Subject: Mains timer relay for sockets and cabinet doors

We supply panel builders, who need a plug-in timer relay with a dial for pumps, fans and conveyors. We expect to sell 100,000 a year.

It must fit our 11-pin sockets: pins 2.36 x 10 mm on a 19.05 mm circle, and an 8 x 15 mm centre post keyed between pins 1 and 11. Supply is on 2 and 10, commons on 1 and 11, open contacts on 3 and 9, closed ones on 4 and 8, and inhibit, start and reset on 5, 6 and 7. The socket's 6 mm hooks reach in at top and bottom, between 2 and 5 mm ahead of the rear face.

In doors of 1 to 5 mm it is a 48 mm square instrument (IEC 61554) in a 45 mm cutout. Our rear adapter grips ratchets of 1.6 mm pitch, 0.5 mm deep, two strips a side, 2.1 to 7.5 mm from the centreline. Allow 18 mm in front of the panel, 90 mm behind it, and 100 g.

Fingers set the time; range and mode should need a small screwdriver, so that nobody shifts them by accident. The setting must read to 2% of full scale with the power off, and only the chosen range's figures may show. The shortest full scale is 1.5 s or less, the longest at least 250 h, with five modes or more.

Supply is 220 VAC, -15/+10%, 50/60 Hz, behind 6 A fuses. Both changeover contacts carry 5 A resistive at 250 VAC. It may use 2.5 W at most, works from -10 to +55 C, is IP40 at the front and withstands 2,000 VAC for a minute. Electricians must swap it without tools.

Works cost must stay under 9 euros. Your moulding and board shop will build it: its moulds can have up to four side slides but no collapsing cores, and the final line can solder only by dipping.

## Design

**What the door, the socket and the mains ask**

The outside is mostly fixed: a 48 mm face, a body that passes a 45 mm hole, and a plug. Inside I need a time setting, three range and mode settings, a mains supply and a two-pole relay. There are three load cases. Both contacts carry 5 A at 55 C. The supply runs at 242 V and 60 Hz. Hands push and twist the dial against its ends.

**A face that reads with the power off**

An endless encoder would need a lit display, which goes blank without power, so the dial turns a potentiometer over a marked scale. A clear 39 mm dial turns a red pointer over 60 divisions spread across 250 degrees. One division is 1/60, or 1.7% of full scale.

Full scales of 1.2, 3, 12 and 30 each divide into six round steps. With seconds, minutes, hours and ten hours they run from 1.2 s to 300 h.

**Four numerals behind each window**

Only the chosen figures may show, so seven windows stand round the scale at 13 mm radius. A turning numeral ring is the obvious way. But the windows are 41.7 degrees apart, which is 9.5 mm of arc. Four numerals would get 2.4 mm each, and the windows are 3.5 mm wide.

Instead, a plate carries the numerals in blocks of two by two and moves on a circle of 2.3 mm radius without turning. Its stops lie at 45 degrees, so the numerals stand 3.25 mm apart both ways. Printed less than 3 mm wide, they keep their neighbours out of the window. A crank pin on the scale gear drives it, and two pins in ring guides keep it upright.

**Selectors in the corners, switches further in**

The screwdriver heads must clear the dial, so they stand in the corners. A switch drum of 5 mm radius there would reach 22.2 mm from the centreline, and the case bore ends at about 20.8 mm. Small pinions therefore drive drums further in.

Teeth are module 0.4. The scale and mode pinions have 15 teeth against 30, and the unit train uses an idler. Each drum carries a phosphor bronze wiper over gold pads on the front board. One wiper shape serves all three switches, which saves tooling. The rotors are acetal and the idler is PA6. The scale and mode pinions are acetal too, so like runs on like. They turn only a few times a year, but wear stays open until a life test; if it shows, the pinions must become PBT.

**Clicks from the frame itself**

Separate springs and balls would add parts at three places. The frame's floor has three arms instead, each 13.5 mm long and 1.2 mm thick, with a nose that drops into the drum's grooves. A lobe holds the nose 1.2 mm from its free place, so the strain is 1.5 x 1.2 x 1.2 / 13.5², or 1.2%. That leaves out the arms' sharp roots, which need a radius, and creep under the nose's preload; a life test must then show that PC-ABS bears it.

**Ends of the dial**

The potentiometer turns 280 degrees. Lugs under the dial meet a post on the scale plate 5 degrees beyond each end of the scale, which leaves 10 degrees before the potentiometer's own stops. A push on the dial first bears on the potentiometer's shaft. Once that has given 0.2 mm, the pointer meets the scale plate, and the rest goes into the frame's centre boss. What push the potentiometer bears, and what twist the lugs and post, has to be worked out and tested.

**Mains into a 100 g timer**

A small mains transformer would weigh roughly 70 g, too much beside housing, relay and boards. A series resistor feeding a 48 V coil rail at 27 mA would burn (220 - 48) x 0.027 = 4.6 W. A 390 nF capacitor passes 220 x 2π x 50 x 390 nF = 27 mA with little loss and costs less than a switching supply. The price is that the electronics are not isolated from the mains, so everything a hand can reach on a plugged-in timer is plastic, and outside wiring on the inputs must be treated as live. With all eleven pins taken, the inputs return through a supply pin, so any outside switch not built for mains must act through a mains-insulated coupling relay, an extra cost in the panel. A leaflet, still to be written, must say both. The buyer has yet to agree to live inputs; otherwise the supply must be isolated. Without a drain, pins 2 and 10 could hold 242 x √2 = 342 V when the timer is pulled. Two 680 kΩ resistors in series across the capacitor bring that down to 60 V in 1.36 MΩ x 390 nF x ln(342 / 60) = 0.92 s. Each bears half the voltage, and together they lose 242² / 1.36 MΩ = 0.04 W.

**From a lengthwise board to a ring of pins**

A second board across the case would give about 40 x 40 mm. Standing lengthwise, the power board measures 41.2 x 48.4 mm and leaves height for the relay. A seven-way plug link joins it to the front board.

The pins then run parallel to the board, on a circle below it. Eleven leads bridge the gap, all AWG20 with PTFE insulation: supply and input leads must also bear the outside 6 A fuse, and one size suits one hole and one pin.

Each pin is a cold-headed brass tube. The lead runs down its bore and is soldered in the tip from outside, by dipping. The pin's section is π/4 x (2.36² - 1.6²) = 2.4 mm², which in brass conducts like 0.66 mm² of copper, more than the lead's 0.52 mm². Pins stand 3.0 mm apart. Their wider collars are sunk in the base, so that the path along its surface stays about 3 mm. The base is PBT-GF30 V0, which suits the heat of the solder bath.

**A tube moulded without collapsing cores**

Case and frame are PC-ABS V0, injection moulded, as 100,000 a year calls for. The case needs inward catches 13.5 mm behind its front edge. Its bore narrows from both ends to a waist at the catches, where two plain cores meet. Four slides form the outside ratchets, hook slots and latch slots. The wall is 1.2 mm at the rear and about 1.0 mm under the ratchet grooves.

Four frame arms snap behind the catches. They bend about 0.6 mm over 9.7 mm, which at 1.1 mm thickness is 1% strain. Windows in front of their barbs let the mould open straight. Snaps save screws; only the front board has two.

The scale plate has engraved ticks. One die-cut PET film closes all its windows, which is cheaper than separate panes.

**Bought parts**

These are the 9 mm potentiometer with its 6 mm D shaft, two 3 mm LEDs, the link, the lead wire, two tapping screws, the relay and the other board components.

**Putting it together**

1. Press and flare the pins in the base. Slide the power board's leads into them and dip-solder the tips.
2. Screw the populated front board to the frame.
3. From the front, lay in rotors, idler, selectors, lenses, numeral plate, scale plate and film. Then press on pointer and dial.
4. Snap the case on from behind, a tongue in the seam fixing which way up.
5. Slide in the plug unit. Ribs guide its board, the link mates and the base latches.

**Check against the brief**

- Face and cutout: met as drawn, 48 mm and 44.8 mm. Only 0.1 mm a side is left in the smallest cutout, so the moulded case may be at most 0.2 mm over width.
- Plug: met, pins 2.36 x 10 mm on 19.05 mm, post 8 x 15 mm.
- Hook slots: not met yet. They run from 1.8 to 5.0 mm ahead of the rear face, with no clearance at 5 mm, and must grow forward.
- Adapter: ratchet sizes met; grip on 1 and 5 mm panels to be tested.
- Room: met, 15.8 of 18 mm in front and 79.5 of 90 mm behind.
- Mass: estimated at about 80 g of 100 g; to be weighed with relay and capacitor.
- Full scales: marked for 1.2 s to 300 h; the timing is to be tested once the chip's program is written. On the longest unit the user must multiply by ten.
- Modes: six positions; their functions are to be tested with the same program.
- Reading: met with the scale selector on a click and numerals less than 3 mm wide, 1.7% a division and only the chosen figures showing.
- Setting by fingers and screwdriver: met, a 39 mm dial and flush heads with 0.9 mm slots.
- Swap without tools: it unhooks and pulls out by hand; that the base's latches outhold the socket's grip is to be tested.
- Consumption: at most 40 mA into 48 V, with 0.04 W in the drain resistors, is 2.0 W, before the loss in the input resistor; to be tested.
- Supply range, 5 A contacts and 2,000 VAC: to be tested.
- Temperature: not met yet, and to be tested. I estimate up to 126 C on the power board at full load and 55 C, the main thermal risk. Common relays and film capacitors bear 85 to 110 C, so a thriftier relay coil, with a smaller capacitor to match, and thicker copper must cool the board; how far, and at what cost, has to be worked out. None of this is in the model that follows yet, nor are the longer hook slots, the radii at the detent arms' roots, the two drain resistors and the 10 degree limits of the gold sectors, and its release waits for them all.
- IP40: to be tested. The widest gap in the face, beside the shaft, is 0.6 mm against a 1 mm wire.
- Cost: not costed; a works costing against 9 euros must precede release. The capacitor supply, moulded detents, common wiper and snaps serve it.
- Moulds and soldering: met, four slides at most and dipped tips.

Two more weak spots remain. The scale and unit grooves pull home only within about 17 degrees, so those rotors can be left between clicks. On wide gold sectors the wiper would mostly still touch one, and the timer would run on that setting while its marking stands partly out of the window. The scale and unit sectors therefore end 10 degrees either side of each click. The finger's width adds 3 degrees, so beyond 13 the wiper is open, and the chip's program, still to be written, keeps the output off there. A timer left between clicks thus doesn't run until its selector is turned to one. And the fuse and input resistors sit close to their lead holes, which makes rework awkward; the board layout must part them.

design.py (build123d, millimetres) builds the pieces and their assembly, and ends with product, the parts list, where each made piece names the folder of its shop programs. Its other words: bodies: what moves as one, the first standing still; joins: how the copies of a body hold; joints: a tree, each at 0 in the pose drawn; stops: copies that meet at the end of a range; couples: gears, screws, belts and cables; followers: pushed along until they touch; order: each copy with the way it comes from, and how far; show: about six seconds of the product at work; stands: false if it is held, hung or bolted down; mounted: what a wall, door or bench holds; planet: wheels on a carrier; limbs: a latch, tab or flap that bends as part of its piece; yearly: how many are made in a year; spec: the ratings, loads, sizes and flows of such a product; tools: tool points with their payload; harnesses: wires and cables with their ends, holds and runs, cut to length. Part 1 of 2:

FILE: design.py
"""Plug-in analog timer relay, 48 x 48, 11 pins: four scales, four units, six modes.

Pieces are drawn as seen from the front: x right, y up, z toward the viewer, the scale plate's face at z = 0.
"""
from math import acos, copysign, cos, degrees, radians, sin, tan

from build123d import *


DRAFT = 0.5
PLAY = 0.1  # a side, between moulded pieces
END_PLAY = 0.2  # along the axis, at latches and behind what is trapped
UP = (Align.CENTER, Align.CENTER, Align.MIN)
DOWN = (Align.CENTER, Align.CENTER, Align.MAX)


def polar(radius, angle):
    return Vector(radius, 0).rotate(Axis.Z, angle)


def meshed(teeth, way, wheel_teeth, wheel_turn=0, near=0):
    """The turn, nearest to `near`, at which a gear meshes with the wheel that lies along `way`."""
    turn = way + (180 + (way + 180 - wheel_turn) * wheel_teeth) / teeth
    return turn + round((near - turn) * teeth / 360) * 360 / teeth


# Case: IEC 61554 meter 48, for a cutout of 45 x 45
BEZEL, CASE, CORNER_R = 48, 44.8, 0.9
SEAM_Z, BEZEL_Z, REAR_Z = -3, -6, -70.5
REAR_BORE, WAIST_Z = 42.4, -16.5  # the bore is narrowest at the catches
WAIST = REAR_BORE - 2 * (WAIST_Z - REAR_Z) * tan(radians(DRAFT))
MOUTH, MOUTH_DEEP = 45.4, 0.6  # room for the mode disc
CATCH_H, CATCH_W = 0.6, 7
NOTCH_AT, NOTCH_W, NOTCH_DEEP = 15.3, 7.2, 1.5
TONGUE_W, TONGUE_T, TONGUE_H = 8, 1, 0.6  # in the seam, on top: the frame latches only this way up
RACK_Z, RACK_PITCH, RACK_TEETH, RACK_W, RACK_LANE, RACK_DEEP = -18.4, 1.6, 10, 15, 4.2, 0.5  # ratchet for the panel adapter
RACK_GROOVE, RACK_RAMP = 1.3, 0.9
SLOT_Z, LATCH_AT, LATCH_W, LATCH_L, HOOK_W, HOOK_L = -65.5, 6.7, 10.6, 2.4, 6.2, 3.2
GUIDE_X, GUIDE_W, GUIDE_H, GUIDE_GAP, FUNNEL_W, FUNNEL_L = 19.2, 2, 2.8, 1.9, 3.9, 6  # ribs that guide the power board and stop the base

# Face
PLATE_W, PLATE_H, PLATE_T, SHAFT_HOLE, HEAD_HOLE = 46.6, 45, 1, 6.6, 4.5
FILM_T, FILM_HOLE_AT, FILM_HOLE = 0.1, (0, -18), (6, 3)  # clear and self-adhesive, it glazes the windows
CLIP_X, CLIP_Y, CLIP_W, CLIP_T, CLIP_BARB, CLIP_TIP = 9, 19.3, 3, 1, 0.5, 1.8  # four legs snap through the frame's floor
SWEEP, DIVISIONS, LONG_EVERY, TICK_R, TICK, LONG_TICK, TICK_DEEP = 250, 60, 5, 18, (1.6, 0.25), (2.3, 0.4), 0.15
WINDOW_R, WINDOWS, WINDOW = 13, 7, (3.5, 2.8)
UNIT_WINDOW_AT, UNIT_WINDOW = (0, -14), (5, 3.6)
SCALE_AT, UNIT_AT, MODE_AT = Vector(-17.2, -17.2), Vector(17.2, -17.2), Vector(17, 16.2)
HEAD_D, CROSS_W, CROSS_L, CROSS_DEEP = 4.2, 0.9, 3.2, 1.4
MODE_WINDOW_AT, MODE_WINDOW = MODE_AT + (0, 4), (3.4, 2.4)
LAMP_WINDOWS, LAMP_WINDOW = [Vector(-16, 18.6), Vector(-20, 14.6)], (4, 2)
LAMP_OFFSET, ROD_OFFSET, LENS_ROD, LENS_Z = Vector(1.4, 0), Vector(1, 0), 2, -8
LAMPS, LAMP_TURNS = [at + LAMP_OFFSET for at in LAMP_WINDOWS], [0, 90]

# Front frame, inside
TRAY, POCKET, FLOOR_Z, BACK_Z = 41.6, 39.2, -5.2, -7
BAY_FROM, BAY_X, BAY_Y = 11, 22.7, 21.9  # corner bays for selectors and lenses
ARM_W, ARM_IN, ARM_OUT, BARB_L, ARM_BARB_Z = 6, 18.8, 20, 2.2, WAIST_Z - END_PLAY
BOSS_D, RING_WALL, BOARD_POST_D = 8.4, 1, 2
SCREWS, POSTS, SCREW_D, SCREW_L = [Vector(-15, 4), Vector(15, -4)], [(-13, -17.5), (-5, 17)], 2.2, 8
DETENT_L, DETENT_T, DETENT_SLOT, DETENT_RIB_FROM, DETENT_RIB_H, DETENT_FOOT = 13.5, 1.2, 1.4, 2.8, 4.5, 1.6
NOSE_R, NOSE_OUT, NOSE_LEAD = 0.7, 1.2, 0.8  # drawn unbent: the nose presses 0.4 into its groove, and a lobe lifts it 0.8 more

# Gear trains
MODULE, BACKLASH, PRESSURE_ANGLE = 0.4, 0.06, 20
PINION, WHEEL, IDLER, DISC = 15, 30, 18, 36  # teeth
SCALE_WAY, IDLER_WAY, DISC_WAY, MODE_WAY = 60, 125, 180, 240  # from each driver to its wheel
SCALE_GEAR_AT = SCALE_AT + polar(MODULE * (PINION + WHEEL) / 2, SCALE_WAY)
IDLER_AT = UNIT_AT + polar(MODULE * (PINION + IDLER) / 2, IDLER_WAY)
UNIT_DISC_AT = IDLER_AT + polar(MODULE * (IDLER + DISC) / 2, DISC_WAY)
MODE_GEAR_AT = MODE_AT + polar(MODULE * (PINION + WHEEL) / 2, MODE_WAY)
MODE_TURN, INDEX_R, INDEX_D = meshed(PINION, MODE_WAY, WHEEL, near=30), 5, 1  # a jig's pin through disc and gear times letter and wiper
SCALES, UNITS, MODES = 4, 4, 6  # 1.2, 3, 12 or 30 of seconds, minutes, hours or ten hours
MODE_CLICKS = MODES * WHEEL // PINION
DETENTS = {"scale": (SCALE_GEAR_AT, 0), "unit": (UNIT_DISC_AT, 0), "mode": (MODE_GEAR_AT, 90)}  # each rotor, and the way to its nose
GEAR_BACK_Z, GEAR_Z, PINION_Z, DRUM_Z = FLOOR_Z + END_PLAY, -3.6, -3.3, -2.3  # the wipers push the rotors 0.1 further forward than drawn
COLLAR_R, STUB_D, STUB_Z, MODE_DISC_D, MODE_DISC_T = 2.5, 2, -2.6, 10.8, 0.9
BARREL_R, BARREL_WALL, SEAT_Z = 5, 2, -12.55
GROOVE_R, FLANK_MID_R, GROOVE_ARC, LAND_ARC = 4.05, 4.55, 34, 3
GATE_R, DIMPLE_D, DIMPLE_DEEP = 1.55, 1.2, 0.35  # pin gates lie sunk, clear of what slides over them

# Numeral plate
ORBIT, CRANK_ANGLE, GUIDE_PIN, GUIDE_PIN_L = 2.3, 45, 1.6, 2.2
CRANK = polar(ORBIT, CRANK_ANGLE)
NUMERAL_R, NUMERAL_T, NUMERAL_Z, FIELD_DEEP = 17, 1.2, -2.25, 0.1
RING_GUIDES, NUMERAL_CUTOUT = [(-12.5, 9.5), (14.6, -2.8)], (8.4, 13)  # wide apart as seen from the crank, so that they can't wedge

# Wiper, drawn as it sits: its fingers are bent WIPER_FREE degrees (0.6) further, and press with 0.2 N
WIPER_T, WIPER_R, WIPER_RISE, WIPER_FREE = 0.1, 0.5, 21, 10
FINGER_ROOT, FINGER_W, FINGER_TAIL = 1.6, 0.7, 0.5
WIPER_BACK, WIPER_FRONT, WIPER_SIDE, WIPER_BEND = -4.4, -2.4, 2.1, -2
TRACK_R, TRACK_ANGLE = 3.6, 60  # where the outer finger meets the board
CONTACT = polar(TRACK_R, TRACK_ANGLE)
FINGER_L = (CONTACT.X - WIPER_BEND - (2 * WIPER_R + WIPER_T) * sin(radians(WIPER_RISE))) / cos(radians(WIPER_RISE))
PEGS, PEG_D, PEG_HOLE, PEG_HEAD, PEG_HEAD_H = [(-3.4, -1.2), (-3.4, 1.2)], 0.9, 1, 1.6, 0.55

# Dial
DIAL_R, DIAL_EDGE_R, DIAL_FRONT_R, DIAL_WALL = 19.5, 19.1, 18, 1.6
DIAL_Z, DIAL_EDGE_Z, DIAL_FRONT_Z = 1.6, 8.5, 9.3
DIAL_CEILING_Z = DIAL_FRONT_Z - DIAL_WALL
RIBS, RIB_DEEP, HUB_R = 164, 0.3, 4.6
CAP_D, CAP_Z, CAP_T = 10.5, 8.7, 1.1
BORE_END_Z, STEM_D, STEM_HEAD, STEM_HEAD_H = 7.4, 1.5, 2.5, 0.9
CRUSH, GRIP_R = 0.24, 0.3  # crush ribs on the shaft, on the diameter
OVERRUN, STOP_ARC, STOP_H = 5, 12, 1.2  # the dial stops 5 degrees beyond the scale, short of the potentiometer's ends
POINTER_L, POINTER_W, POINTER_T = 17.5, 1, 1
DIAL_ANGLE = 90 - SWEEP / 2

# Boards and bought parts
BOARD_T, FRONT_BOARD, BOARD_Z, SCREW_HOLE = 1.6, 40, -14, 2.4
BOARD_BACK_Z = BOARD_Z - BOARD_T
POT_W, POT_H, POT_L, POT_ROTOR, POT_TURN, SHAFT_D, SHAFT_FLAT = 9.8, 6.8, 20, 8, 280, 6, 4.5  # 9 mm potentiometer; 6 mm D shaft
POT_PINS, POT_LUGS, LEAD_HOLE, LUG_HOLE = [(x, 7) for x in (2.5, 0, -2.5)], [(-4.4, 0), (4.4, 0)], 1, 1.8  # pins up, flat down at mid turn
PITCH, LINK_PIN, SOCKET_H, HEADER_BACK = 2.54, 0.64, 8.5, 1.5  # 2.54 mm header and socket
LAMP_LEADS = [[at + polar(side * PITCH / 2, turn) for side in (-1, 1)] for at, turn in zip(LAMPS, LAMP_TURNS)]
LINK_XS = [k * PITCH for k in range(-3, 4)]
POWER_W, POWER_Y, POWER_FRONT_Z, POWER_REAR_Z = 41.2, 14.5, -19.5, -67.9  # its parts hang down from POWER_Y
LINK_Y, LINK_Z = POWER_Y - PITCH / 2, BOARD_BACK_Z - SOCKET_H
LINK_GAP = 0.8  # the header stays short of home, so that plugging in pushes the case and not the boards
HEADER_Z = LINK_Z - LINK_GAP - PITCH - HEADER_BACK
COIL_Z = -32.5
CLOSED_Z, COMMON_Z, OPEN_Z = COIL_Z - 15, COIL_Z - 20, COIL_Z - 25
CONTACT_X, INPUT_X, INPUT_Z, NEUTRAL_PAD, LIVE_PAD = 8.2, 11, -63.2, (14.5, -42.6), (-16.5, -64)

# Plug: IEC 60067 relay 11 pin, keyed between pins 1 and 11
PINS, PIN_CIRCLE, PIN_D, PIN_L, POST_D, POST_L, KEY_W, KEY_R = 11, 19.05, 2.36, 10, 8, 15, 2.2, 5.2
PIN_BORE, PIN_TIP_R, PIN_HOLE, FLARE_D, FLARE_H = 1.6, 0.45, 2.3, 3.1, 0.4  # hollow, for its insulated lead; knurled where it is pressed in
TIP_HOLE, TIP_LAND, TIP_CONE = 1.2, 2, 0.5  # the core is soldered in the tip's hole; the cone leads it in and stops the insulation
PIN_COLLAR_D, PIN_COLLAR_T, PIN_SEAT, PIN_GRIP = 3.3, 0.5, 1, 2.4  # the collar is sunk, to keep 3 of creepage from pin to pin
BASE, BASE_FLOOR, BASE_WALL, BASE_RIM_Z, BASE_BARB = 42.1, 2.2, 1.5, -63.5, 0.6
BARB_Z, PIN_RING_W, BARRIER, BARRIER_H = SLOT_Z - LATCH_L, 5.4, (5, 1), 1.6
PIN_PLACES = [polar(PIN_CIRCLE / 2, (k + 0.5) * 360 / PINS - 90) for k in range(PINS)]
LEAD_PADS = [(CONTACT_X, COMMON_Z), NEUTRAL_PAD, (CONTACT_X, OPEN_Z), (CONTACT_X, CLOSED_Z),  # of pins 1 to 11
             (INPUT_X, INPUT_Z), (0, INPUT_Z), (-INPUT_X, INPUT_Z),
             (-CONTACT_X, CLOSED_Z), (-CONTACT_X, OPEN_Z), LIVE_PAD, (-CONTACT_X, COMMON_Z)]

# Pin leads: one stranded wire for all, 1.35 across with a tinned core of 1. It bears the current of the outside 6 A fuse,
# the zeners' heat and the solder bath
WIRE, WIRE_HOLE, WIRE_BARE = "AWG20 PTFE 600 V", 1.3, 1
CONTACT_AMPS, SUPPLY_AMPS, INPUT_AMPS = 5, 0.04, 0.001
PLUG = ["COM1", "N", "NO1", "NC1", "IN_INHIBIT", "IN_START", "IN_RESET", "NC2", "NO2", "L", "COM2"]  # nets of pins and pads 1 to 11
BYPASS = [(CONTACT_X + 2.2, PIN_PLACES[3].Y, z) for z in (CLOSED_Z - 1.5, OPEN_Z - 1.5)]  # outside the pole's other two leads
LEADS = {  # by pins: colour, amps, free length, straight drop from the pad, further bends, z at which it turns into the pin
    (1, 11): ("black", CONTACT_AMPS, 48, 15.5, [], COMMON_Z),
    (3, 9): ("red", CONTACT_AMPS, 33, 13, [], -62.5),
    (4, 8): ("orange", CONTACT_AMPS, 38, 4.5, BYPASS, -63),
    (2,): ("blue", SUPPLY_AMPS, 53, 18.5, [], -61),  # drops clear of the zeners before it turns
    (10,): ("brown", SUPPLY_AMPS, 38, 16, [], -62.5),
    (5, 7): ("grey", INPUT_AMPS, 22, 3, [], INPUT_Z),
    (6,): ("violet", INPUT_AMPS, 17, 0, [], INPUT_Z),
}


def tongue(play=0):
    return Pos(0, (BEZEL - TONGUE_T) / 2, SEAM_Z) * Box(TONGUE_W + 2 * play, TONGUE_T + 2 * play, TONGUE_H + play, align=UP, mode=Mode.PRIVATE)


def make_case():
    board_y, guide_end_z = POWER_Y + BOARD_T / 2, BASE_RIM_Z + END_PLAY
    with BuildPart() as case:
        with BuildSketch(Plane.XY.offset(SEAM_Z)):
            RectangleRounded(BEZEL, BEZEL, CORNER_R)
        extrude(amount=BEZEL_Z - SEAM_Z)
        with BuildSketch(Plane.XY.offset(BEZEL_Z)):
            with PolarLocations(BEZEL / 2, 4), GridLocations(0, 2 * NOTCH_AT, 1, 2):
                Rectangle(BEZEL - CASE, NOTCH_W)
        extrude(amount=NOTCH_DEEP, mode=Mode.SUBTRACT)
        with BuildSketch(Plane.XY.offset(BEZEL_Z)):
            RectangleRounded(CASE, CASE, CORNER_R)
        extrude(amount=REAR_Z - BEZEL_Z)
        with BuildSketch(Plane.XY.offset(REAR_Z)):
            RectangleRounded(REAR_BORE, REAR_BORE, CORNER_R)
        extrude(amount=WAIST_Z - REAR_Z, taper=DRAFT, mode=Mode.SUBTRACT)
        with BuildSketch(Plane.XY.offset(WAIST_Z)):
            Rectangle(WAIST + PLAY, WAIST + PLAY)
        extrude(amount=SEAM_Z - WAIST_Z, taper=-DRAFT, mode=Mode.SUBTRACT)
        with Locations((0, 0, SEAM_Z)):
            Box(MOUTH, MOUTH, MOUTH_DEEP, align=DOWN, mode=Mode.SUBTRACT)
        add(tongue())
        for turn in range(0, 360, 90):  # all four sides alike
            side = Plane.XZ.rotated((0, 0, turn))
            with BuildSketch(side):  # ratchet teeth: their square flanks face the bezel and hold the adapter
                with Locations([(CASE / 2, RACK_Z - k * RACK_PITCH) for k in range(RACK_TEETH)]):
                    Polygon((0, 0), (-RACK_DEEP, -RACK_RAMP), (-RACK_DEEP, -RACK_GROOVE), (0, -RACK_GROOVE), align=None)
            extrude(amount=RACK_W / 2, both=True, mode=Mode.SUBTRACT)
            with BuildSketch(side):  # the lane between them
                with Locations((CASE / 2, RACK_Z)):
                    Rectangle(RACK_DEEP, (RACK_TEETH - 1) * RACK_PITCH + RACK_GROOVE, align=Align.MAX)
            extrude(amount=RACK_LANE / 2, both=True, mode=Mode.SUBTRACT)
            with BuildSketch(side):  # catch for the frame's arm
                with Locations((WAIST / 2, WAIST_Z)):
                    Polygon((-CATCH_H, 0), (0.3, 0), (0.3, 2.5), (-CATCH_H, 0.5), align=None)
            extrude(amount=CATCH_W / 2, both=True)
        with BuildSketch(Plane.XY.offset(WAIST_Z)):
            with Locations((GUIDE_X, board_y)), GridLocations(0, GUIDE_GAP + GUIDE_W, 1, 2):
                Rectangle(GUIDE_H, GUIDE_W, align=(Align.MIN, Align.CENTER))
            with Locations((GUIDE_X, -board_y)):  # bars a board that comes upside down
                Rectangle(GUIDE_H, GUIDE_W, align=(Align.MIN, Align.CENTER))
            mirror(about=Plane.YZ)
        extrude(amount=guide_end_z - WAIST_Z, taper=DRAFT)
        with BuildSketch(Plane.YZ), Locations((board_y, guide_end_z)):  # leads the board in
            Polygon((-FUNNEL_W / 2, 0), (FUNNEL_W / 2, 0), (0, FUNNEL_L), align=None)
        extrude(amount=BASE / 2, both=True, mode=Mode.SUBTRACT)
        with Locations((0, 0, SLOT_Z)):
            Box(HOOK_W, BEZEL, HOOK_L, align=DOWN, mode=Mode.SUBTRACT)  # for the socket's hooks
            with GridLocations(0, 2 * LATCH_AT, 1, 2):
                Box(BEZEL, LATCH_W, LATCH_L, align=DOWN, mode=Mode.SUBTRACT)  # for the base's barbs
    return case.part


def barb_windows():
    """The room in front of each barb of the frame, open right through to the face."""
    with BuildPart() as windows:
        with BuildSketch(Plane.XY.offset(ARM_BARB_Z)):
            with PolarLocations(ARM_OUT, 4):
                Rectangle(1.4, CATCH_W + 1, align=(Align.MIN, Align.CENTER))
        extrude(amount=-ARM_BARB_Z, taper=-DRAFT)
    return windows.part


def detent_root(name):
    """Where a detent's arm leaves the floor; from there it runs along -y, with the rotor on its -x side."""
    return Location(*DETENTS[name]) * Pos(BARREL_R + DETENT_T / 2, DETENT_L)


def make_front_frame():
    windows, hanging = barb_windows(), (Align.CENTER, Align.MAX)
    rotors, roots = [at for at, _ in DETENTS.values()], [detent_root(name) for name in DETENTS]
    with BuildPart() as frame:
        with BuildSketch(Plane.XY.offset(SEAM_Z)):
            RectangleRounded(BEZEL, BEZEL, CORNER_R)
        extrude(amount=FILM_T - SEAM_Z)
        fillet(frame.edges().group_by(Axis.Z)[-1], 0.4)
        with BuildSketch(Plane.XY.offset(SEAM_Z)):
            Rectangle(TRAY, TRAY)
        extrude(amount=BACK_Z - SEAM_Z, taper=DRAFT)
        with Locations((0, 0, FILM_T)):
            Box(PLATE_W + 2 * PLAY, PLATE_H + 2 * PLAY, PLATE_T + FILM_T, align=DOWN, mode=Mode.SUBTRACT)
        add(tongue(PLAY), mode=Mode.SUBTRACT)
        with BuildSketch(Plane.XY.offset(-PLATE_T)):
            Rectangle(POCKET, POCKET)
            with GridLocations(BAY_X + BAY_FROM, BAY_Y + BAY_FROM, 2, 2):
                Rectangle(BAY_X - BAY_FROM, BAY_Y - BAY_FROM)
            with PolarLocations(ARM_OUT, 4):
                Rectangle(3.2, CATCH_W + 1.4)
        extrude(amount=FLOOR_Z + PLATE_T, taper=DRAFT, mode=Mode.SUBTRACT)
        # snap arms
        with BuildSketch(Plane.XY.offset(BACK_Z)):
            with PolarLocations(ARM_IN, 4):
                Rectangle(TRAY / 2 - ARM_IN, ARM_W, align=(Align.MIN, Align.CENTER))
        extrude(amount=ARM_BARB_Z - BARB_L - BACK_Z, taper=DRAFT)
        add(windows, mode=Mode.SUBTRACT)
        for turn in range(0, 360, 90):
            with BuildSketch(Plane.XZ.rotated((0, 0, turn))):
                with Locations((ARM_OUT - 0.2, ARM_BARB_Z - BARB_L)):
                    Polygon((0, 0), (1, 0), (1, BARB_L), align=None)
            extrude(amount=ARM_W / 2, both=True, mode=Mode.SUBTRACT)
        # in front of the floor: centre boss, ring guides, stub axles
        with BuildSketch(Plane.XY.offset(FLOOR_Z)):
            Circle(BOSS_D / 2)
        extrude(amount=-PLATE_T - FLOOR_Z, taper=DRAFT)
        with BuildSketch(Plane.XY.offset(FLOOR_Z)), Locations(RING_GUIDES):
            Circle(ORBIT + GUIDE_PIN / 2 + PLAY + RING_WALL)
            Circle(ORBIT + GUIDE_PIN / 2 + PLAY, mode=Mode.SUBTRACT)
            Circle(ORBIT - GUIDE_PIN / 2 - PLAY)
        extrude(amount=DRUM_Z - END_PLAY - FLOOR_Z)
        with BuildSketch(Plane.XY.offset(FLOOR_Z)), Locations(SCALE_AT, UNIT_AT, MODE_AT, IDLER_AT):
            Circle(STUB_D / 2 - PLAY)
        extrude(amount=STUB_Z - FLOOR_Z)
        # behind the floor: bosses and posts for the board
        with BuildSketch(Plane.XY.offset(BACK_Z)):
            with Locations(SCREWS):
                Circle(SCREW_D + 0.2)
            with Locations(POSTS):
                Circle(BOARD_POST_D / 2)
        extrude(amount=BOARD_Z - BACK_Z, taper=DRAFT)
        with BuildSketch(Plane.XY.offset(BOARD_Z)), Locations(SCREWS):
            Circle(0.4 * SCREW_D)
        extrude(amount=SCREW_L - 0.5, taper=DRAFT, mode=Mode.SUBTRACT)
        # through the floor: shaft hole, lens holes, holes for the scale plate's legs, rotor bores with their detent arms
        with BuildSketch(Plane.XY.offset(BACK_Z)):
            Circle(SHAFT_D / 2 + 0.15)
        extrude(amount=-BACK_Z, taper=-DRAFT, mode=Mode.SUBTRACT)
        with BuildSketch(Plane.XY.offset(BACK_Z)):
            with Locations([at + ROD_OFFSET for at in LAMP_WINDOWS]):
                Circle(LENS_ROD / 2 + PLAY)
            with PolarLocations(CLIP_Y + PLAY, 2, 90), GridLocations(0, 2 * CLIP_X, 1, 2):
                Rectangle(CLIP_T + CLIP_BARB + 2 * PLAY, CLIP_W + 2 * PLAY, align=(Align.MAX, Align.CENTER))
            with Locations(rotors):
                Circle(BARREL_R + PLAY)
            with Locations(roots):
                Rectangle(DETENT_T + 2 * DETENT_SLOT, DETENT_L + NOSE_R + DETENT_SLOT, align=hanging)
                Rectangle(DETENT_T, DETENT_L + NOSE_R, align=hanging, mode=Mode.SUBTRACT)
        extrude(amount=FLOOR_Z - BACK_Z, mode=Mode.SUBTRACT)
        with BuildSketch(Plane.XY.offset(FLOOR_Z - NOSE_LEAD)) as noses, Locations(roots):  # noses, with a lead-in for the rotors
            with Locations((-DETENT_T / 2 - NOSE_OUT, -DETENT_L)):
                SlotOverall(NOSE_OUT + DETENT_T - 2 * PLAY, 2 * NOSE_R, align=(Align.MIN, Align.CENTER))
        extrude(amount=NOSE_LEAD, taper=36)
        extrude(noses.sketch, amount=BACK_Z - FLOOR_Z + NOSE_LEAD)
        with BuildSketch(Plane.XY.offset(BACK_Z)), Locations(roots):  # a rib behind each arm, on a foot
            Rectangle(DETENT_T, DETENT_L - DETENT_RIB_FROM, align=hanging)
            Rectangle(DETENT_T + 2 * DETENT_SLOT, DETENT_FOOT, align=(Align.CENTER, Align.MIN))
        extrude(amount=-DETENT_RIB_H, taper=DRAFT)
    return frame.part


def dial_stop(angle):
    """Outline of a stop under the dial's skirt, centred on `angle`."""
    with BuildSketch() as stop:
        Circle(DIAL_R - RIB_DEEP - 0.05)
        Circle(DIAL_R - DIAL_WALL, mode=Mode.SUBTRACT)
        Polygon((0, 0), *(polar(2 * DIAL_R, angle + side * STOP_ARC / 2) for side in (-1, 1)), align=None, mode=Mode.INTERSECT)
    return stop.sketch


def make_scale_plate():
    post = dial_stop(-90)
    with BuildPart() as plate:
        with BuildSketch():
            Rectangle(PLATE_W, PLATE_H)
            Circle(SHAFT_HOLE / 2, mode=Mode.SUBTRACT)
            with PolarLocations(WINDOW_R, WINDOWS, DIAL_ANGLE, SWEEP, rotate=False, endpoint=True):
                RectangleRounded(*WINDOW, 0.5, mode=Mode.SUBTRACT)
            with Locations(UNIT_WINDOW_AT):
                RectangleRounded(*UNIT_WINDOW, 0.5, mode=Mode.SUBTRACT)
            with Locations(MODE_WINDOW_AT):
                Rectangle(*MODE_WINDOW, mode=Mode.SUBTRACT)
            with Locations(LAMP_WINDOWS):
                SlotOverall(*LAMP_WINDOW, mode=Mode.SUBTRACT)
            with Locations(SCALE_AT, UNIT_AT, MODE_AT):
                Circle(HEAD_HOLE / 2, mode=Mode.SUBTRACT)
        extrude(amount=-PLATE_T)
        with BuildSketch():
            for every, tick in ((1, TICK), (LONG_EVERY, LONG_TICK)):
                with PolarLocations(TICK_R, DIVISIONS // every + 1, DIAL_ANGLE, SWEEP, endpoint=True):
                    Rectangle(*tick, align=(Align.MAX, Align.CENTER))
        extrude(amount=-TICK_DEEP, mode=Mode.SUBTRACT)
        extrude(post, amount=FILM_T + STOP_H)
        with BuildSketch():  # collar under the pointer: a push on the dial goes into the frame
            Circle(BOSS_D / 2)
            Circle(SHAFT_HOLE / 2, mode=Mode.SUBTRACT)
        extrude(amount=DIAL_Z - POINTER_T - END_PLAY)
        with BuildSketch(Plane.XY.offset(-PLATE_T)), GridLocations(2 * CLIP_X, 2 * CLIP_Y - CLIP_T, 2, 2):  # snap legs
            Rectangle(CLIP_W, CLIP_T)
        extrude(amount=BACK_Z - PLAY - CLIP_TIP + PLATE_T, taper=DRAFT)
        for turn in (90, 270):
            for along in (-CLIP_X, CLIP_X):
                with BuildSketch(Plane.XZ.rotated((0, 0, turn)).offset(along)), Locations((CLIP_Y, BACK_Z - PLAY)):
                    Polygon((-0.2, 0), (-0.2, -CLIP_TIP), (CLIP_BARB, -0.4), (CLIP_BARB, 0), align=None)
                extrude(amount=CLIP_W / 2 - PLAY, both=True)
    return plate.part


def make_face_film():
    with BuildPart() as film:
        with BuildSketch():
            Rectangle(PLATE_W, PLATE_H)
            Circle(HUB_R, mode=Mode.SUBTRACT)
            with Locations(SCALE_AT, UNIT_AT, MODE_AT):
                Circle(HEAD_HOLE / 2, mode=Mode.SUBTRACT)
            with Locations(FILM_HOLE_AT):
                SlotOverall(*FILM_HOLE, mode=Mode.SUBTRACT)
        extrude(amount=FILM_T)
    return film.part


def make_lamp_lens():
    (length, width), shoulder = LAMP_WINDOW, FLOOR_Z + END_PLAY
    with BuildPart() as lens:
        with BuildSketch(Plane.XY.offset(-PLATE_T)):
            SlotOverall(length - 2 * PLAY, width - 2 * PLAY)
        extrude(amount=PLATE_T - 0.3)
        with BuildSketch(Plane.XY.offset(-PLATE_T)):  # flange and light pipe
            SlotOverall(length + 0.8, width + 0.8)
        extrude(amount=-1.2)
        with BuildSketch(Plane.XY.offset(-PLATE_T)), Locations(ROD_OFFSET):
            Circle(LENS_ROD / 2 + 0.3)
        extrude(amount=shoulder + PLATE_T, taper=DRAFT)
        with BuildSketch(Plane.XY.offset(shoulder)), Locations(ROD_OFFSET):
            Circle(LENS_ROD / 2)
        extrude(amount=LENS_Z - shoulder)
    return lens.part


def gear_outline(teeth):
    """Involute spur gear with a tooth on +x."""
    pitch_r = MODULE * teeth / 2
    base_r, root_r, tip_r = pitch_r * cos(radians(PRESSURE_ANGLE)), pitch_r - 1.25 * MODULE, pitch_r + MODULE

    def involute(r):
        return tan(acos(base_r / r)) - acos(base_r / r)

    def half_angle(r):
        return 90 / teeth + degrees(involute(pitch_r) - involute(r) - BACKLASH / 4 / pitch_r)

    flank = [polar(r, half_angle(r)) for r in (max(base_r, root_r - 0.05), pitch_r, tip_r)]
    with BuildSketch() as tooth:
        with BuildLine():
            Line((0, 0), flank[0])
            ThreePointArc(flank)
            mirror(about=Plane.XZ)
            CenterArc((0, 0), tip_r, -half_angle(tip_r), 2 * half_angle(tip_r))
        make_face()
        Circle(root_r - 0.2, mode=Mode.SUBTRACT)
    with BuildSketch() as gear:
        Circle(root_r)
        with PolarLocations(0, teeth):
            add(tooth.sketch)
    return gear.sketch


def make_selector(disc=False):
    teeth = gear_outline(PINION)
    with BuildPart() as selector:
        with BuildSketch(Plane.XY.offset(GEAR_BACK_Z)):
            add(teeth)
        extrude(amount=PINION_Z - GEAR_BACK_Z)
        with Locations((0, 0, PINION_Z)):
            Cylinder(HEAD_D / 2, FILM_T - PINION_Z, align=UP)
        if disc:  # carries the mode letters past their window
            with BuildSketch(Plane.XY.offset(PINION_Z)):
                Circle(MODE_DISC_D / 2)
                with PolarLocations(INDEX_R - INDEX_D / 2, 1, MODE_WAY - MODE_TURN):  # index notch, between two letters
                    SlotOverall(2 * INDEX_D, INDEX_D, align=(Align.MIN, Align.CENTER), mode=Mode.SUBTRACT)
            extrude(amount=MODE_DISC_T)
        else:
            with Locations((0, 0, GEAR_BACK_Z)):
                Cylinder(GATE_R + DIMPLE_D / 2, DIMPLE_DEEP, align=UP, mode=Mode.SUBTRACT)
        with Locations((0, 0, PINION_Z)):  # collar behind the scale plate
            Cylinder(COLLAR_R, -PLATE_T - PLAY - PINION_Z, align=UP)
        with BuildSketch(Plane.XY.offset(FILM_T)):  # cross recess; its long slot takes a flat blade too
            Rectangle(HEAD_D + 2, CROSS_W)
            Rectangle(CROSS_W, CROSS_L)
        extrude(amount=-CROSS_DEEP, mode=Mode.SUBTRACT)
        with Locations((0, 0, GEAR_BACK_Z)):
            Cylinder(STUB_D / 2, STUB_Z + PLAY - GEAR_BACK_Z, align=UP, mode=Mode.SUBTRACT)
    return selector.part


def make_mode_selector():
    return make_selector(disc=True)


def make_idler():
    teeth = gear_outline(IDLER)
    with BuildPart() as idler:
        with BuildSketch(Plane.XY.offset(GEAR_BACK_Z)):
            add(teeth)
            Circle(STUB_D / 2, mode=Mode.SUBTRACT)
        extrude(amount=DRUM_Z - GEAR_BACK_Z)
        with Locations((0, 0, DRUM_Z)):
            Cylinder(GATE_R + DIMPLE_D / 2, DIMPLE_DEEP, align=DOWN, mode=Mode.SUBTRACT)
    return idler.part


def barrel_outline(clicks):
    """Lobes for the detent. Their flanks are as long as the nose's lift allows at a slope that still pulls the rotor home."""
    half = min(GROOVE_ARC, 360 / clicks - LAND_ARC) / 2
    with BuildSketch() as groove:
        with BuildLine():
            flank = ThreePointArc((GROOVE_R, 0), polar(FLANK_MID_R, half / 2), polar(BARREL_R, half))
            Line(flank @ 1, (2 * BARREL_R, 0))
            mirror(about=Plane.XZ)
        make_face()
    with BuildSketch() as barrel:
        Circle(BARREL_R)
        with PolarLocations(0, clicks):
            add(groove.sketch, mode=Mode.SUBTRACT)
    return barrel.sketch


def switch_rotor(count, clicks, boss_at, boss_d, dimple=True):
    """A gear with a boss in front and a grooved barrel behind, on whose pegs a wiper is staked."""
    teeth, barrel = gear_outline(count), barrel_outline(clicks)
    with BuildPart() as rotor:
        with BuildSketch(Plane.XY.offset(GEAR_BACK_Z)):
            add(barrel)
        extrude(amount=SEAT_Z - GEAR_BACK_Z, taper=DRAFT)
        with BuildSketch(Plane.XY.offset(SEAT_Z)):  # cored out, but for the wiper's seat
            Circle(BARREL_R - BARREL_WALL)
            split(bisect_by=Plane.YZ.offset(WIPER_FRONT))
        extrude(amount=GEAR_BACK_Z - SEAT_Z, taper=DRAFT, mode=Mode.SUBTRACT)
        with BuildSketch(Plane.XY.offset(GEAR_BACK_Z)):
            add(teeth)
        extrude(amount=GEAR_Z - GEAR_BACK_Z)
        with BuildSketch(Plane.XY.offset(GEAR_Z)), Locations(boss_at):
            Circle(boss_d / 2)
        extrude(amount=DRUM_Z - GEAR_Z - (0 if dimple else DIMPLE_DEEP))
        if dimple:
            with Locations((0, 0, DRUM_Z)):
                Cone(DIMPLE_D / 2, DIMPLE_D / 2 + DIMPLE_DEEP, DIMPLE_DEEP, align=DOWN, mode=Mode.SUBTRACT)
        with Locations([(x, y, SEAT_Z) for x, y in PEGS]):
            Cylinder(PEG_D / 2, WIPER_T, align=DOWN)
            with Locations((0, 0, -WIPER_T)):
                Cylinder(PEG_HEAD / 2, PEG_HEAD_H, align=DOWN)
    return rotor.part


def make_scale_gear():
    return switch_rotor(WHEEL, SCALES, CRANK, GUIDE_PIN, dimple=False)  # the boss is the crank pin; it ends short of its eye's floor


def make_unit_disc():
    return switch_rotor(DISC, UNITS, (0, 0), 13.2)  # the boss carries the units past their window


def make_mode_gear():
    rotor = switch_rotor(WHEEL, MODE_CLICKS, (0, 0), 6.4)  # the boss bears on the numeral plate
    with BuildPart() as gear:
        add(rotor)
        with BuildSketch(Plane.XY.offset(GEAR_Z)), Locations(MODE_AT + polar(INDEX_R, MODE_WAY) - MODE_GEAR_AT):
            Circle(INDEX_D / 2)  # index hole: it lies under the disc's notch in the first mode
        extrude(amount=-0.8, mode=Mode.SUBTRACT)
    return gear.part


def make_numeral_plate():
    with BuildPart() as plate:
        with BuildSketch(Plane.XY.offset(NUMERAL_Z)):
            Circle(NUMERAL_R)
            with Locations(SCALE_GEAR_AT):
                Circle(2.4)
            Circle(BOSS_D / 2 + ORBIT + 0.3, mode=Mode.SUBTRACT)
            with Locations((0, -NUMERAL_R)):  # leaves the unit window free
                RectangleRounded(*NUMERAL_CUTOUT, 1, mode=Mode.SUBTRACT)
        extrude(amount=NUMERAL_T)
        with BuildSketch(Plane.XY.offset(NUMERAL_Z + NUMERAL_T)):  # sunk fields keep the numerals off the scale plate
            with PolarLocations(WINDOW_R, WINDOWS, DIAL_ANGLE, SWEEP, rotate=False, endpoint=True):
                RectangleRounded(WINDOW[0] + 2 * CRANK.X, WINDOW[1] + 2 * CRANK.Y, 0.5)
        extrude(amount=-FIELD_DEEP, mode=Mode.SUBTRACT)
        with BuildSketch(Plane.XY.offset(NUMERAL_Z)), Locations(SCALE_GEAR_AT):  # eye for the crank pin
            Circle(GUIDE_PIN / 2 + PLAY + NUMERAL_T)
            Circle(GUIDE_PIN / 2 + PLAY, mode=Mode.SUBTRACT)
        extrude(amount=GEAR_Z + PLAY / 2 - NUMERAL_Z)
        with BuildSketch(Plane.XY.offset(NUMERAL_Z)), Locations(RING_GUIDES):
            Circle(GUIDE_PIN / 2)
        extrude(amount=-GUIDE_PIN_L)
    return plate.part


def wiper_outline(tip):
    """Corners of the wiper seen flat, its two tapered fingers ending at x = tip."""
    side, root, outer = FINGER_W / 2, FINGER_ROOT / 2, CONTACT.Y
    return [(WIPER_BACK, -WIPER_SIDE), (WIPER_FRONT, -WIPER_SIDE), (WIPER_FRONT, -root), (tip, -side), (tip, side),
            (WIPER_FRONT, root), (WIPER_FRONT, outer + side - FINGER_ROOT), (tip, outer - side), (tip, outer + side),
            (WIPER_BACK + 1.2, outer + side), (WIPER_BACK, WIPER_SIDE)]


def make_wiper():
    bend_r = WIPER_R + WIPER_T / 2
    with BuildPart() as wiper:
        with BuildSketch(Plane.XZ):
            with BuildLine():
                foot = Line((WIPER_BACK, WIPER_T / 2), (WIPER_BEND, WIPER_T / 2))
                heel = JernArc(foot @ 1, foot % 1, bend_r, WIPER_RISE)
                finger = PolarLine(heel @ 1, FINGER_L, WIPER_RISE)
                crest = JernArc(finger @ 1, finger % 1, bend_r, -2 * WIPER_RISE)
                PolarLine(crest @ 1, FINGER_TAIL, -WIPER_RISE)
            trace(line_width=WIPER_T)
        extrude(amount=BARREL_R, both=True)
        with BuildSketch():
            Polygon(wiper_outline(CONTACT.X + FINGER_TAIL + 0.2), align=None)
            with Locations(PEGS):
                Circle(PEG_HOLE / 2, mode=Mode.SUBTRACT)
        extrude(amount=BARREL_R, mode=Mode.INTERSECT)
    return wiper.part


def d_section(play=0):
    """Section of the 6 mm D shaft, its flat opposite the pointer."""
    with BuildSketch() as section:
        Circle((SHAFT_D + play) / 2)
        split(bisect_by=Plane.YZ.offset(SHAFT_D / 2 - SHAFT_FLAT - play / 2))
    return section.sketch


def grip_ribs():
    """Section of the crush ribs in a bore for the shaft: three on the round and two on the flat."""
    with BuildSketch() as ribs:
        with PolarLocations((SHAFT_D - CRUSH) / 2 + GRIP_R, 3, -80, 160, endpoint=True):
            Circle(GRIP_R)
        with Locations(((SHAFT_D + CRUSH) / 2 - SHAFT_FLAT - GRIP_R, 0)), GridLocations(0, 3.6, 1, 2):
            Circle(GRIP_R)
    return ribs.sketch


def make_dial():
    bore, ribs = d_section(PLAY), grip_ribs()
    lugs = [dial_stop(side * (180 - SWEEP / 2 - OVERRUN - STOP_ARC)) for side in (-1, 1)]
    with BuildPart() as dial:
        for z, r in ((DIAL_Z, DIAL_R), (DIAL_EDGE_Z, DIAL_EDGE_R), (DIAL_FRONT_Z, DIAL_FRONT_R)):
            with BuildSketch(Plane.XY.offset(z)):
                Polygon([polar(r * (1 - k % 2 * RIB_DEEP / DIAL_R), k * 180 / RIBS) for k in range(2 * RIBS)], align=None)
        loft(ruled=True)
        with BuildSketch(Plane.XZ):
            Polygon((HUB_R, DIAL_Z), (DIAL_R - DIAL_WALL, DIAL_Z),
                    (DIAL_EDGE_R - DIAL_WALL, DIAL_CEILING_Z), (HUB_R + 0.2, DIAL_CEILING_Z), align=None)
            fillet(vertices().group_by(Axis.Y)[-1], 0.5)
        revolve(axis=Axis.Z, mode=Mode.SUBTRACT)
        with BuildSketch(Plane.XY.offset(DIAL_Z)):
            add(bore)
        extrude(amount=BORE_END_Z - DIAL_Z, mode=Mode.SUBTRACT)
        with BuildSketch(Plane.XY.offset(DIAL_Z)):
            add(ribs)
        extrude(amount=BORE_END_Z - DIAL_Z)
        with BuildSketch(Plane.XY.offset(DIAL_Z)):
            add(lugs)
        extrude(amount=-STOP_H)
        with Locations((0, 0, DIAL_FRONT_Z)):
            CounterBoreHole(STEM_D / 2 + PLAY, CAP_D / 2 + PLAY, DIAL_FRONT_Z - CAP_Z, DIAL_FRONT_Z - BORE_END_Z)
    return dial.part


def make_pointer():
    bore, ribs = d_section(PLAY), grip_ribs()
    with BuildPart() as pointer:
        with BuildSketch(Plane.XY.offset(DIAL_Z)):
            Circle(HUB_R)
            with Locations((POINTER_L / 2, 0)):
                SlotOverall(POINTER_L, POINTER_W)
            add(bore, mode=Mode.SUBTRACT)
            add(ribs)
        extrude(amount=-POINTER_T)
    return pointer.part


def make_hub_cap():
    with BuildPart() as cap:
        with Locations((0, 0, CAP_Z)):
            Cylinder(CAP_D / 2, CAP_T, align=UP)
        fillet(cap.edges().sort_by(Axis.Z)[-1], 0.25)
        with Locations((0, 0, BORE_END_Z)):  # stem, staked inside the dial's bore
            Cylinder(STEM_D / 2, CAP_Z - BORE_END_Z, align=UP)
            Cylinder(STEM_HEAD / 2, STEM_HEAD_H, align=DOWN)
    return cap.part


def make_base():
    floor_z, ring_z = REAR_Z + BASE_FLOOR, REAR_Z + PIN_SEAT + PIN_GRIP
    with BuildPart() as base:
        with BuildSketch(Plane.XY.offset(BARB_Z)) as outline:
            RectangleRounded(BASE, BASE, CORNER_R)
        extrude(amount=BASE_RIM_Z - BARB_Z, taper=DRAFT)
        extrude(outline.sketch, amount=REAR_Z - BARB_Z)
        with BuildSketch(Plane.XY.offset(floor_z)):
            RectangleRounded(BASE - 2 * BASE_WALL, BASE - 2 * BASE_WALL, CORNER_R)
        extrude(amount=BASE_RIM_Z - floor_z, taper=-DRAFT, mode=Mode.SUBTRACT)
        for turn in (0, 180):
            for along in (-LATCH_AT, LATCH_AT):
                with BuildSketch(Plane.XZ.rotated((0, 0, turn)).offset(along)), Locations((BASE / 2, BARB_Z)):
                    Polygon((-0.2, 0), (BASE_BARB, 0), (BASE_BARB, 0.5), (-0.2, LATCH_L), align=None)
                extrude(amount=LATCH_W / 2 - 2 * PLAY, both=True)
        with BuildSketch(Plane.XY.offset(floor_z)):  # the ring that grips the pins
            Circle((PIN_CIRCLE + PIN_RING_W) / 2)
            Circle((PIN_CIRCLE - PIN_RING_W) / 2, mode=Mode.SUBTRACT)
        extrude(amount=ring_z - floor_z)
        with BuildSketch(Plane.XY.offset(ring_z)), PolarLocations(PIN_CIRCLE / 2, PINS, -90):  # creepage ribs
            Rectangle(*BARRIER)
        extrude(amount=BARRIER_H)
        with Locations((0, POWER_Y + BOARD_T / 2, POWER_REAR_Z)):
            Box(BEZEL, GUIDE_GAP, BASE_RIM_Z - POWER_REAR_Z, align=UP, mode=Mode.SUBTRACT)
        with BuildSketch(Plane.XY.offset(REAR_Z)):
            Circle(POST_D / 2)
        extrude(amount=-POST_L, taper=DRAFT)
        chamfer(base.edges().group_by(Axis.Z)[0], 0.6)
        with BuildSketch(Plane.XY.offset(REAR_Z)):
            Rectangle(KEY_W, KEY_R, align=(Align.CENTER, Align.MAX))
        extrude(amount=1 - POST_L, taper=DRAFT)
        with BuildSketch(Plane.XY.offset(floor_z)):
            Circle(POST_D / 2 - BASE_WALL)
        extrude(amount=-POST_L, taper=DRAFT, mode=Mode.SUBTRACT)
        with Locations([Location(at + (0, 0, REAR_Z), (180, 0, 0)) for at in PIN_PLACES]):
            CounterBoreHole(PIN_HOLE / 2, (PIN_COLLAR_D + PLAY) / 2, PIN_SEAT, PIN_SEAT + PIN_GRIP)
    return base.part


def make_pin():
    with BuildPart() as pin:
        with Locations((0, 0, PIN_SEAT + PIN_GRIP)):
            Cylinder(PIN_D / 2, PIN_L + PIN_SEAT + PIN_GRIP, align=DOWN)
            Cylinder(FLARE_D / 2, FLARE_H, align=UP)
        fillet(pin.edges().sort_by(Axis.Z)[0], PIN_TIP_R)
        with Locations((0, 0, PIN_SEAT)):
            Cylinder(PIN_COLLAR_D / 2, PIN_COLLAR_T, align=DOWN)
        Hole(TIP_HOLE / 2)
        with Locations((0, 0, TIP_LAND + TIP_CONE - PIN_L)):
            Cylinder(PIN_BORE / 2, 2 * PIN_L, align=UP, mode=Mode.SUBTRACT)
            Cone(TIP_HOLE / 2, PIN_BORE / 2, TIP_CONE, align=DOWN, mode=Mode.SUBTRACT)
        fillet(pin.edges().group_by(Axis.Z)[-1].sort_by(SortBy.RADIUS)[0], FLARE_H)  # leads the wire in
    return pin.part


def make_front_board():
    with BuildPart() as board:
        with BuildSketch():
            RectangleRounded(FRONT_BOARD, FRONT_BOARD, 1)
            with PolarLocations(ARM_IN - 0.8, 4):  # the snap arms spring in here
                RectangleRounded(5, ARM_W + 2, 1, align=(Align.MIN, Align.CENTER), mode=Mode.SUBTRACT)
            with Locations(SCREWS):
                Circle(SCREW_HOLE / 2, mode=Mode.SUBTRACT)
            with Locations(POT_LUGS):
                Circle(LUG_HOLE / 2, mode=Mode.SUBTRACT)
            with Locations(POT_PINS, *LAMP_LEADS, [(x, LINK_Y) for x in LINK_XS]):
                Circle(LEAD_HOLE / 2, mode=Mode.SUBTRACT)
        extrude(amount=BOARD_T)
    return board.part


def make_power_board():
    with BuildPart() as board:
        with BuildSketch():
            with Locations((0, POWER_REAR_Z)):
                Rectangle(POWER_W, POWER_FRONT_Z - POWER_REAR_Z, align=(Align.CENTER, Align.MIN))
            chamfer(vertices().group_by(Axis.Y)[-1], 0.8)
            with Locations((0, LINK_Z)):  # room for the link's socket
                RectangleRounded((len(LINK_XS) + 0.5) * PITCH, SOCKET_H, 0.6, align=(Align.CENTER, Align.MIN), mode=Mode.SUBTRACT)
            with Locations([(x, HEADER_Z) for x in LINK_XS]):
                Circle(LEAD_HOLE / 2, mode=Mode.SUBTRACT)
            with Locations(LEAD_PADS):
                Circle(WIRE_HOLE / 2, mode=Mode.SUBTRACT)
        extrude(amount=BOARD_T)
    return board.part


def make_potentiometer_body():
    with BuildPart() as body:
        Box(POT_W, POT_W, POT_H, align=UP)
        fillet(body.edges().filter_by(Axis.Z), 0.8)
        with Locations((0, 6, 1)):
            Box(7.5, 3, 1.6, align=UP)
        with Locations([(x, y, -1) for x, y in POT_PINS]):
            Box(0.8, 0.3, 5)
        with Locations(POT_LUGS):
            Box(0.5, 1.5, 3.5, align=DOWN)
        with Locations((0, 0, POT_H)):
            Hole(SHAFT_D / 2 + 0.03, POT_H - 2)
        with Locations((0, 0, 2)):
            Cylinder(POT_ROTOR / 2 + PLAY, 1.03, align=UP, mode=Mode.SUBTRACT)
    return body.part


def make_potentiometer_shaft():
    section = d_section()
    shoulder = DIAL_Z - POINTER_T - BOARD_Z
    with BuildPart() as shaft:
        with Locations((0, 0, shoulder)):
            Cylinder(SHAFT_D / 2, shoulder - 2, align=DOWN)
        with Locations((0, 0, 2)):  # the slider's carrier, shut in the body
            Cylinder(POT_ROTOR / 2, 1, align=UP)
        with BuildSketch(Plane.XY.offset(shoulder)):
            add(section)
        extrude(amount=POT_L - shoulder)
        chamfer(shaft.edges().group_by(Axis.Z)[-1], 0.4)
    return shaft.part


def make_led():
    with BuildPart() as led:
        Cylinder(1.5, 5.2, align=UP)
        fillet(led.edges().sort_by(Axis.Z)[-1], 1.4)
        Cylinder(1.9, 1, align=UP)
        with GridLocations(PITCH, 0, 2, 1):
            Box(0.5, 0.5, 4, align=DOWN)
    return led.part


def make_link_socket():
    with BuildPart() as socket:
        Box(len(LINK_XS) * PITCH, 2.5, SOCKET_H, align=UP)
        with Locations([(x, 0) for x in LINK_XS]):
            Box(0.6, 0.25, 3, align=DOWN)
            with Locations((0, 0, SOCKET_H)):
                Box(LINK_PIN, LINK_PIN, 6.5, align=DOWN, mode=Mode.SUBTRACT)
    return socket.part


def make_link_header():
    ahead = (Align.CENTER, Align.MIN, Align.CENTER)
    with BuildPart() as header:
        with Locations((0, HEADER_BACK, PITCH / 2)):
            Box(len(LINK_XS) * PITCH, PITCH, PITCH, align=ahead)
        with Locations([(x, 0, PITCH / 2) for x in LINK_XS]):
            Box(LINK_PIN, HEADER_BACK + PITCH + 6, LINK_PIN, align=ahead)
            Box(LINK_PIN, LINK_PIN, PITCH / 2 + 3, align=DOWN)
    return header.part


def make_screw():
    with BuildPart() as screw:
        Cylinder(2.1, 1.8, align=UP)
        fillet(screw.edges().sort_by(Axis.Z)[-1], 0.7)
        Cylinder(SCREW_D / 2, SCREW_L - 0.8 * SCREW_D, align=DOWN)
        with Locations((0, 0, -SCREW_L)):
            Cone(0.2, SCREW_D / 2, 0.8 * SCREW_D, align=UP)
        with Locations((0, 0, 1.8)), PolarLocations(0, 2, angular_range=180):
            Box(2.2, 0.5, 1.1, align=DOWN, mode=Mode.SUBTRACT)
    return screw.part


FACE = Location((0, 0, BEZEL / 2), (90, 0, 0))  # the face looks toward -y
FRONT, REAR = [0, -1, 0], [0, 1, 0]


def place(at=(0, 0), z=0, turn=0):
    return FACE * Location(Vector(at) + (0, 0, z), turn)


def point(at, z):
    return list(place(at, z).position)

if __name__ == "__main__":
    selector, wiper, pin, lens, led, screw = make_selector(), make_wiper(), make_pin(), make_lamp_lens(), make_led(), make_screw()
    idler_turn = meshed(IDLER, DISC_WAY, DISC)
    flip = Rot(180, 0, 0)
    assembly = Compound(children=[
        place() * make_case(),  # Case-1
        place() * make_front_frame(),  # Front frame-1
        place() * make_scale_plate(),  # Scale plate-1
        place() * make_face_film(),  # Face film-1
        *[place(at) * lens for at in LAMP_WINDOWS],  # Lamp lens
        place(SCALE_AT, turn=meshed(PINION, SCALE_WAY, WHEEL, near=-25)) * selector,  # Selector-1
        place(UNIT_AT, turn=meshed(PINION, IDLER_WAY, IDLER, idler_turn)) * selector,  # Selector-2
        place(MODE_AT, turn=MODE_TURN) * make_mode_selector(),  # Mode selector-1
        place(IDLER_AT, turn=idler_turn) * make_idler(),  # Idler-1
        place(SCALE_GEAR_AT) * make_scale_gear(),  # Scale gear-1
        place(UNIT_DISC_AT) * make_unit_disc(),  # Unit disc-1
        place(MODE_GEAR_AT) * make_mode_gear(),  # Mode gear-1
        *[place(at, SEAT_Z) * flip * wiper for at, _ in DETENTS.values()],  # Wiper
        place(CRANK) * make_numeral_plate(),  # Numeral plate-1
        place(turn=DIAL_ANGLE) * make_dial(),  # Dial-1
        place(turn=DIAL_ANGLE) * make_pointer(),  # Pointer-1
        place() * make_hub_cap(),  # Hub cap-1
        place(z=BOARD_BACK_Z) * make_front_board(),  # Front board-1
        place(z=BOARD_Z) * make_potentiometer_body(),  # Potentiometer body-1
        place(z=BOARD_Z, turn=DIAL_ANGLE) * make_potentiometer_shaft(),  # Potentiometer shaft-1
        place(LAMPS[0], BOARD_Z, LAMP_TURNS[0]) * led,  # Power LED-1
        place(LAMPS[1], BOARD_Z, LAMP_TURNS[1]) * led,  # Output LED-1
        place((0, LINK_Y), BOARD_BACK_Z) * flip * make_link_socket(),  # Link socket-1
        *[place(at, BOARD_BACK_Z) * flip * screw for at in SCREWS],  # Screw
        place((0, POWER_Y + BOARD_T)) * Rot(90, 0, 0) * make_power_board(),  # Power board-1
        place((0, POWER_Y), HEADER_Z) * Rot(90, 0, 0) * make_link_header(),  # Link header-1
        place() * make_base(),  # Base-1
        *[place(at, REAR_Z) * pin for at in PIN_PLACES],  # Pin
    ])


def made(name, material, finish, **more):
    return {name: {"folder": name.lower().replace(" ", "_"), "material": material, "finish": finish, **more}}


def hinge(name, at, on="frame", **more):
    return {"name": name, "type": "hinge", "on": on, "moves": name, "at": point(at, GEAR_Z), "axis": FRONT, **more}


def detent(name):
    root = detent_root(name)
    a, b = ((root * Pos(at)).position for at in ((-DETENT_T / 2 - NOSE_OUT - PLAY, -PLAY), (DETENT_T / 2 + PLAY, -DETENT_L - NOSE_R - PLAY)))
    box = [[pick(a.X, b.X), pick(a.Y, b.Y), z] for pick, z in ((min, BACK_Z - DETENT_RIB_H - PLAY), (max, FLOOR_Z + PLAY))]
    return {"name": f"{name} detent", "of": "Front frame-1", "box": box, "at": point(root.position, (FLOOR_Z + BACK_Z) / 2),
            "axis": FRONT, "range": [0, degrees(NOSE_OUT / DETENT_L)]}


def pin_leads():
    """The leads are soldered into the power board with its parts, and bent on a jig until their ends stand on the pin circle.
    They slide down the pins, whose bores steady them, as the board goes into the base; the tips are dip-soldered from outside."""
    ends, runs, wires = {}, [], []
    joint_z = REAR_Z - PIN_L + TIP_LAND + TIP_CONE - WIRE_BARE
    for k, (net, at, (pad_x, pad_z)) in enumerate(zip(PLUG, PIN_PLACES, LEAD_PADS), 1):
        colour, amps, length, drop, further, turn_z = next(lead for pins, lead in LEADS.items() if k in pins)
        bends = [point((pad_x, POWER_Y - drop), pad_z)] if drop else []
        bends += [point((copysign(x, pad_x), y), z) for x, y, z in further]
        pad, pin = f"J{k}", f"pin{k}"
        ends[pad] = {"board": "Power board-1", "ref": pad}
        ends[pin] = {"on": f"Pin-{k}", "by": "solder", "at": point(at, joint_z), "out": FRONT, "after": "@supply board"}
        runs.append({"via": [pad, length, *bends, point(at, turn_z), pin], "dressed": True})
        wires.append([net, f"{pad}.1", f"{pin}.1", f"{WIRE} {colour}", amps])
    return {"name": "Pin leads", "after": "Link header-1", "ends": ends, "runs": runs, "wires": wires}


CREAM = "#e4dfcd plastic"
POT = f"PCB potentiometer 9 mm, 100k linear, insulated D shaft {POT_L}, {POT_TURN} deg, flat opposite the pins at mid turn"
ROTORS = {"scale": "Scale gear-1", "unit": "Unit disc-1", "mode": "Mode gear-1"}
PIN_COPIES = [f"Pin-{k + 1}" for k in range(PINS)]

product = {
    "name": "Plug-in analog timer relay",
    "yearly": 100000,
    "pieces": {
        **made("Case", "PC-ABS V0", CREAM),
        **made("Front frame", "PC-ABS V0", CREAM),
        **made("Scale plate", "PC-ABS V0", "#c4c5c9 plastic"),
        **made("Face film", "PET", "clear"),
        **made("Lamp lens", "PC", "#303030 clear plastic"),
        **made("Selector", "acetal (POM)", "#cfc8b8 plastic"),
        **made("Mode selector", "acetal (POM)", "black plastic"),
        **made("Idler", "PA6", "white plastic"),
        **made("Scale gear", "acetal (POM)", "white plastic", set=True),
        **made("Unit disc", "acetal (POM)", "#a8a8a8 plastic", set=True),
        **made("Mode gear", "acetal (POM)", "white plastic", set=True),
        **made("Wiper", "phosphor bronze", "gold", flexible=True),
        **made("Numeral plate", "ABS", "#8c8c8c plastic"),
        **made("Dial", "PC", "clear"),
        **made("Pointer", "ABS", "#e8503c plastic"),
        **made("Hub cap", "ABS", "#d9cfbc plastic", set=True),
        **made("Front board", "FR4", "green plastic"),
        **made("Power board", "FR4", "green plastic"),
        **made("Base", "PBT-GF30 V0", "black plastic"),
        **made("Pin", "brass C260", "nickel", set=True),
        "Potentiometer body": {"bought": POT, "finish": "zinc steel", "grams": 2},
        "Potentiometer shaft": {"bought": POT, "material": "PA6", "finish": "white plastic", "grams": 0.5},
        "Power LED": {"bought": "LED 3", "finish": "green plastic"},
        "Output LED": {"bought": "LED 3", "finish": "red plastic"},
        "Link socket": {"bought": f"board-to-board socket, {len(LINK_XS)} ways at 2.54 mm, upright, 3 A", "finish": "black plastic", "grams": 0.3},
        "Link header": {"bought": f"board-to-board header, {len(LINK_XS)} ways at 2.54 mm, right angle, 3 A", "finish": "black plastic", "grams": 0.45},
        "Screw": {"bought": f"TAPPING {SCREW_D}x{SCREW_L}"},
    },
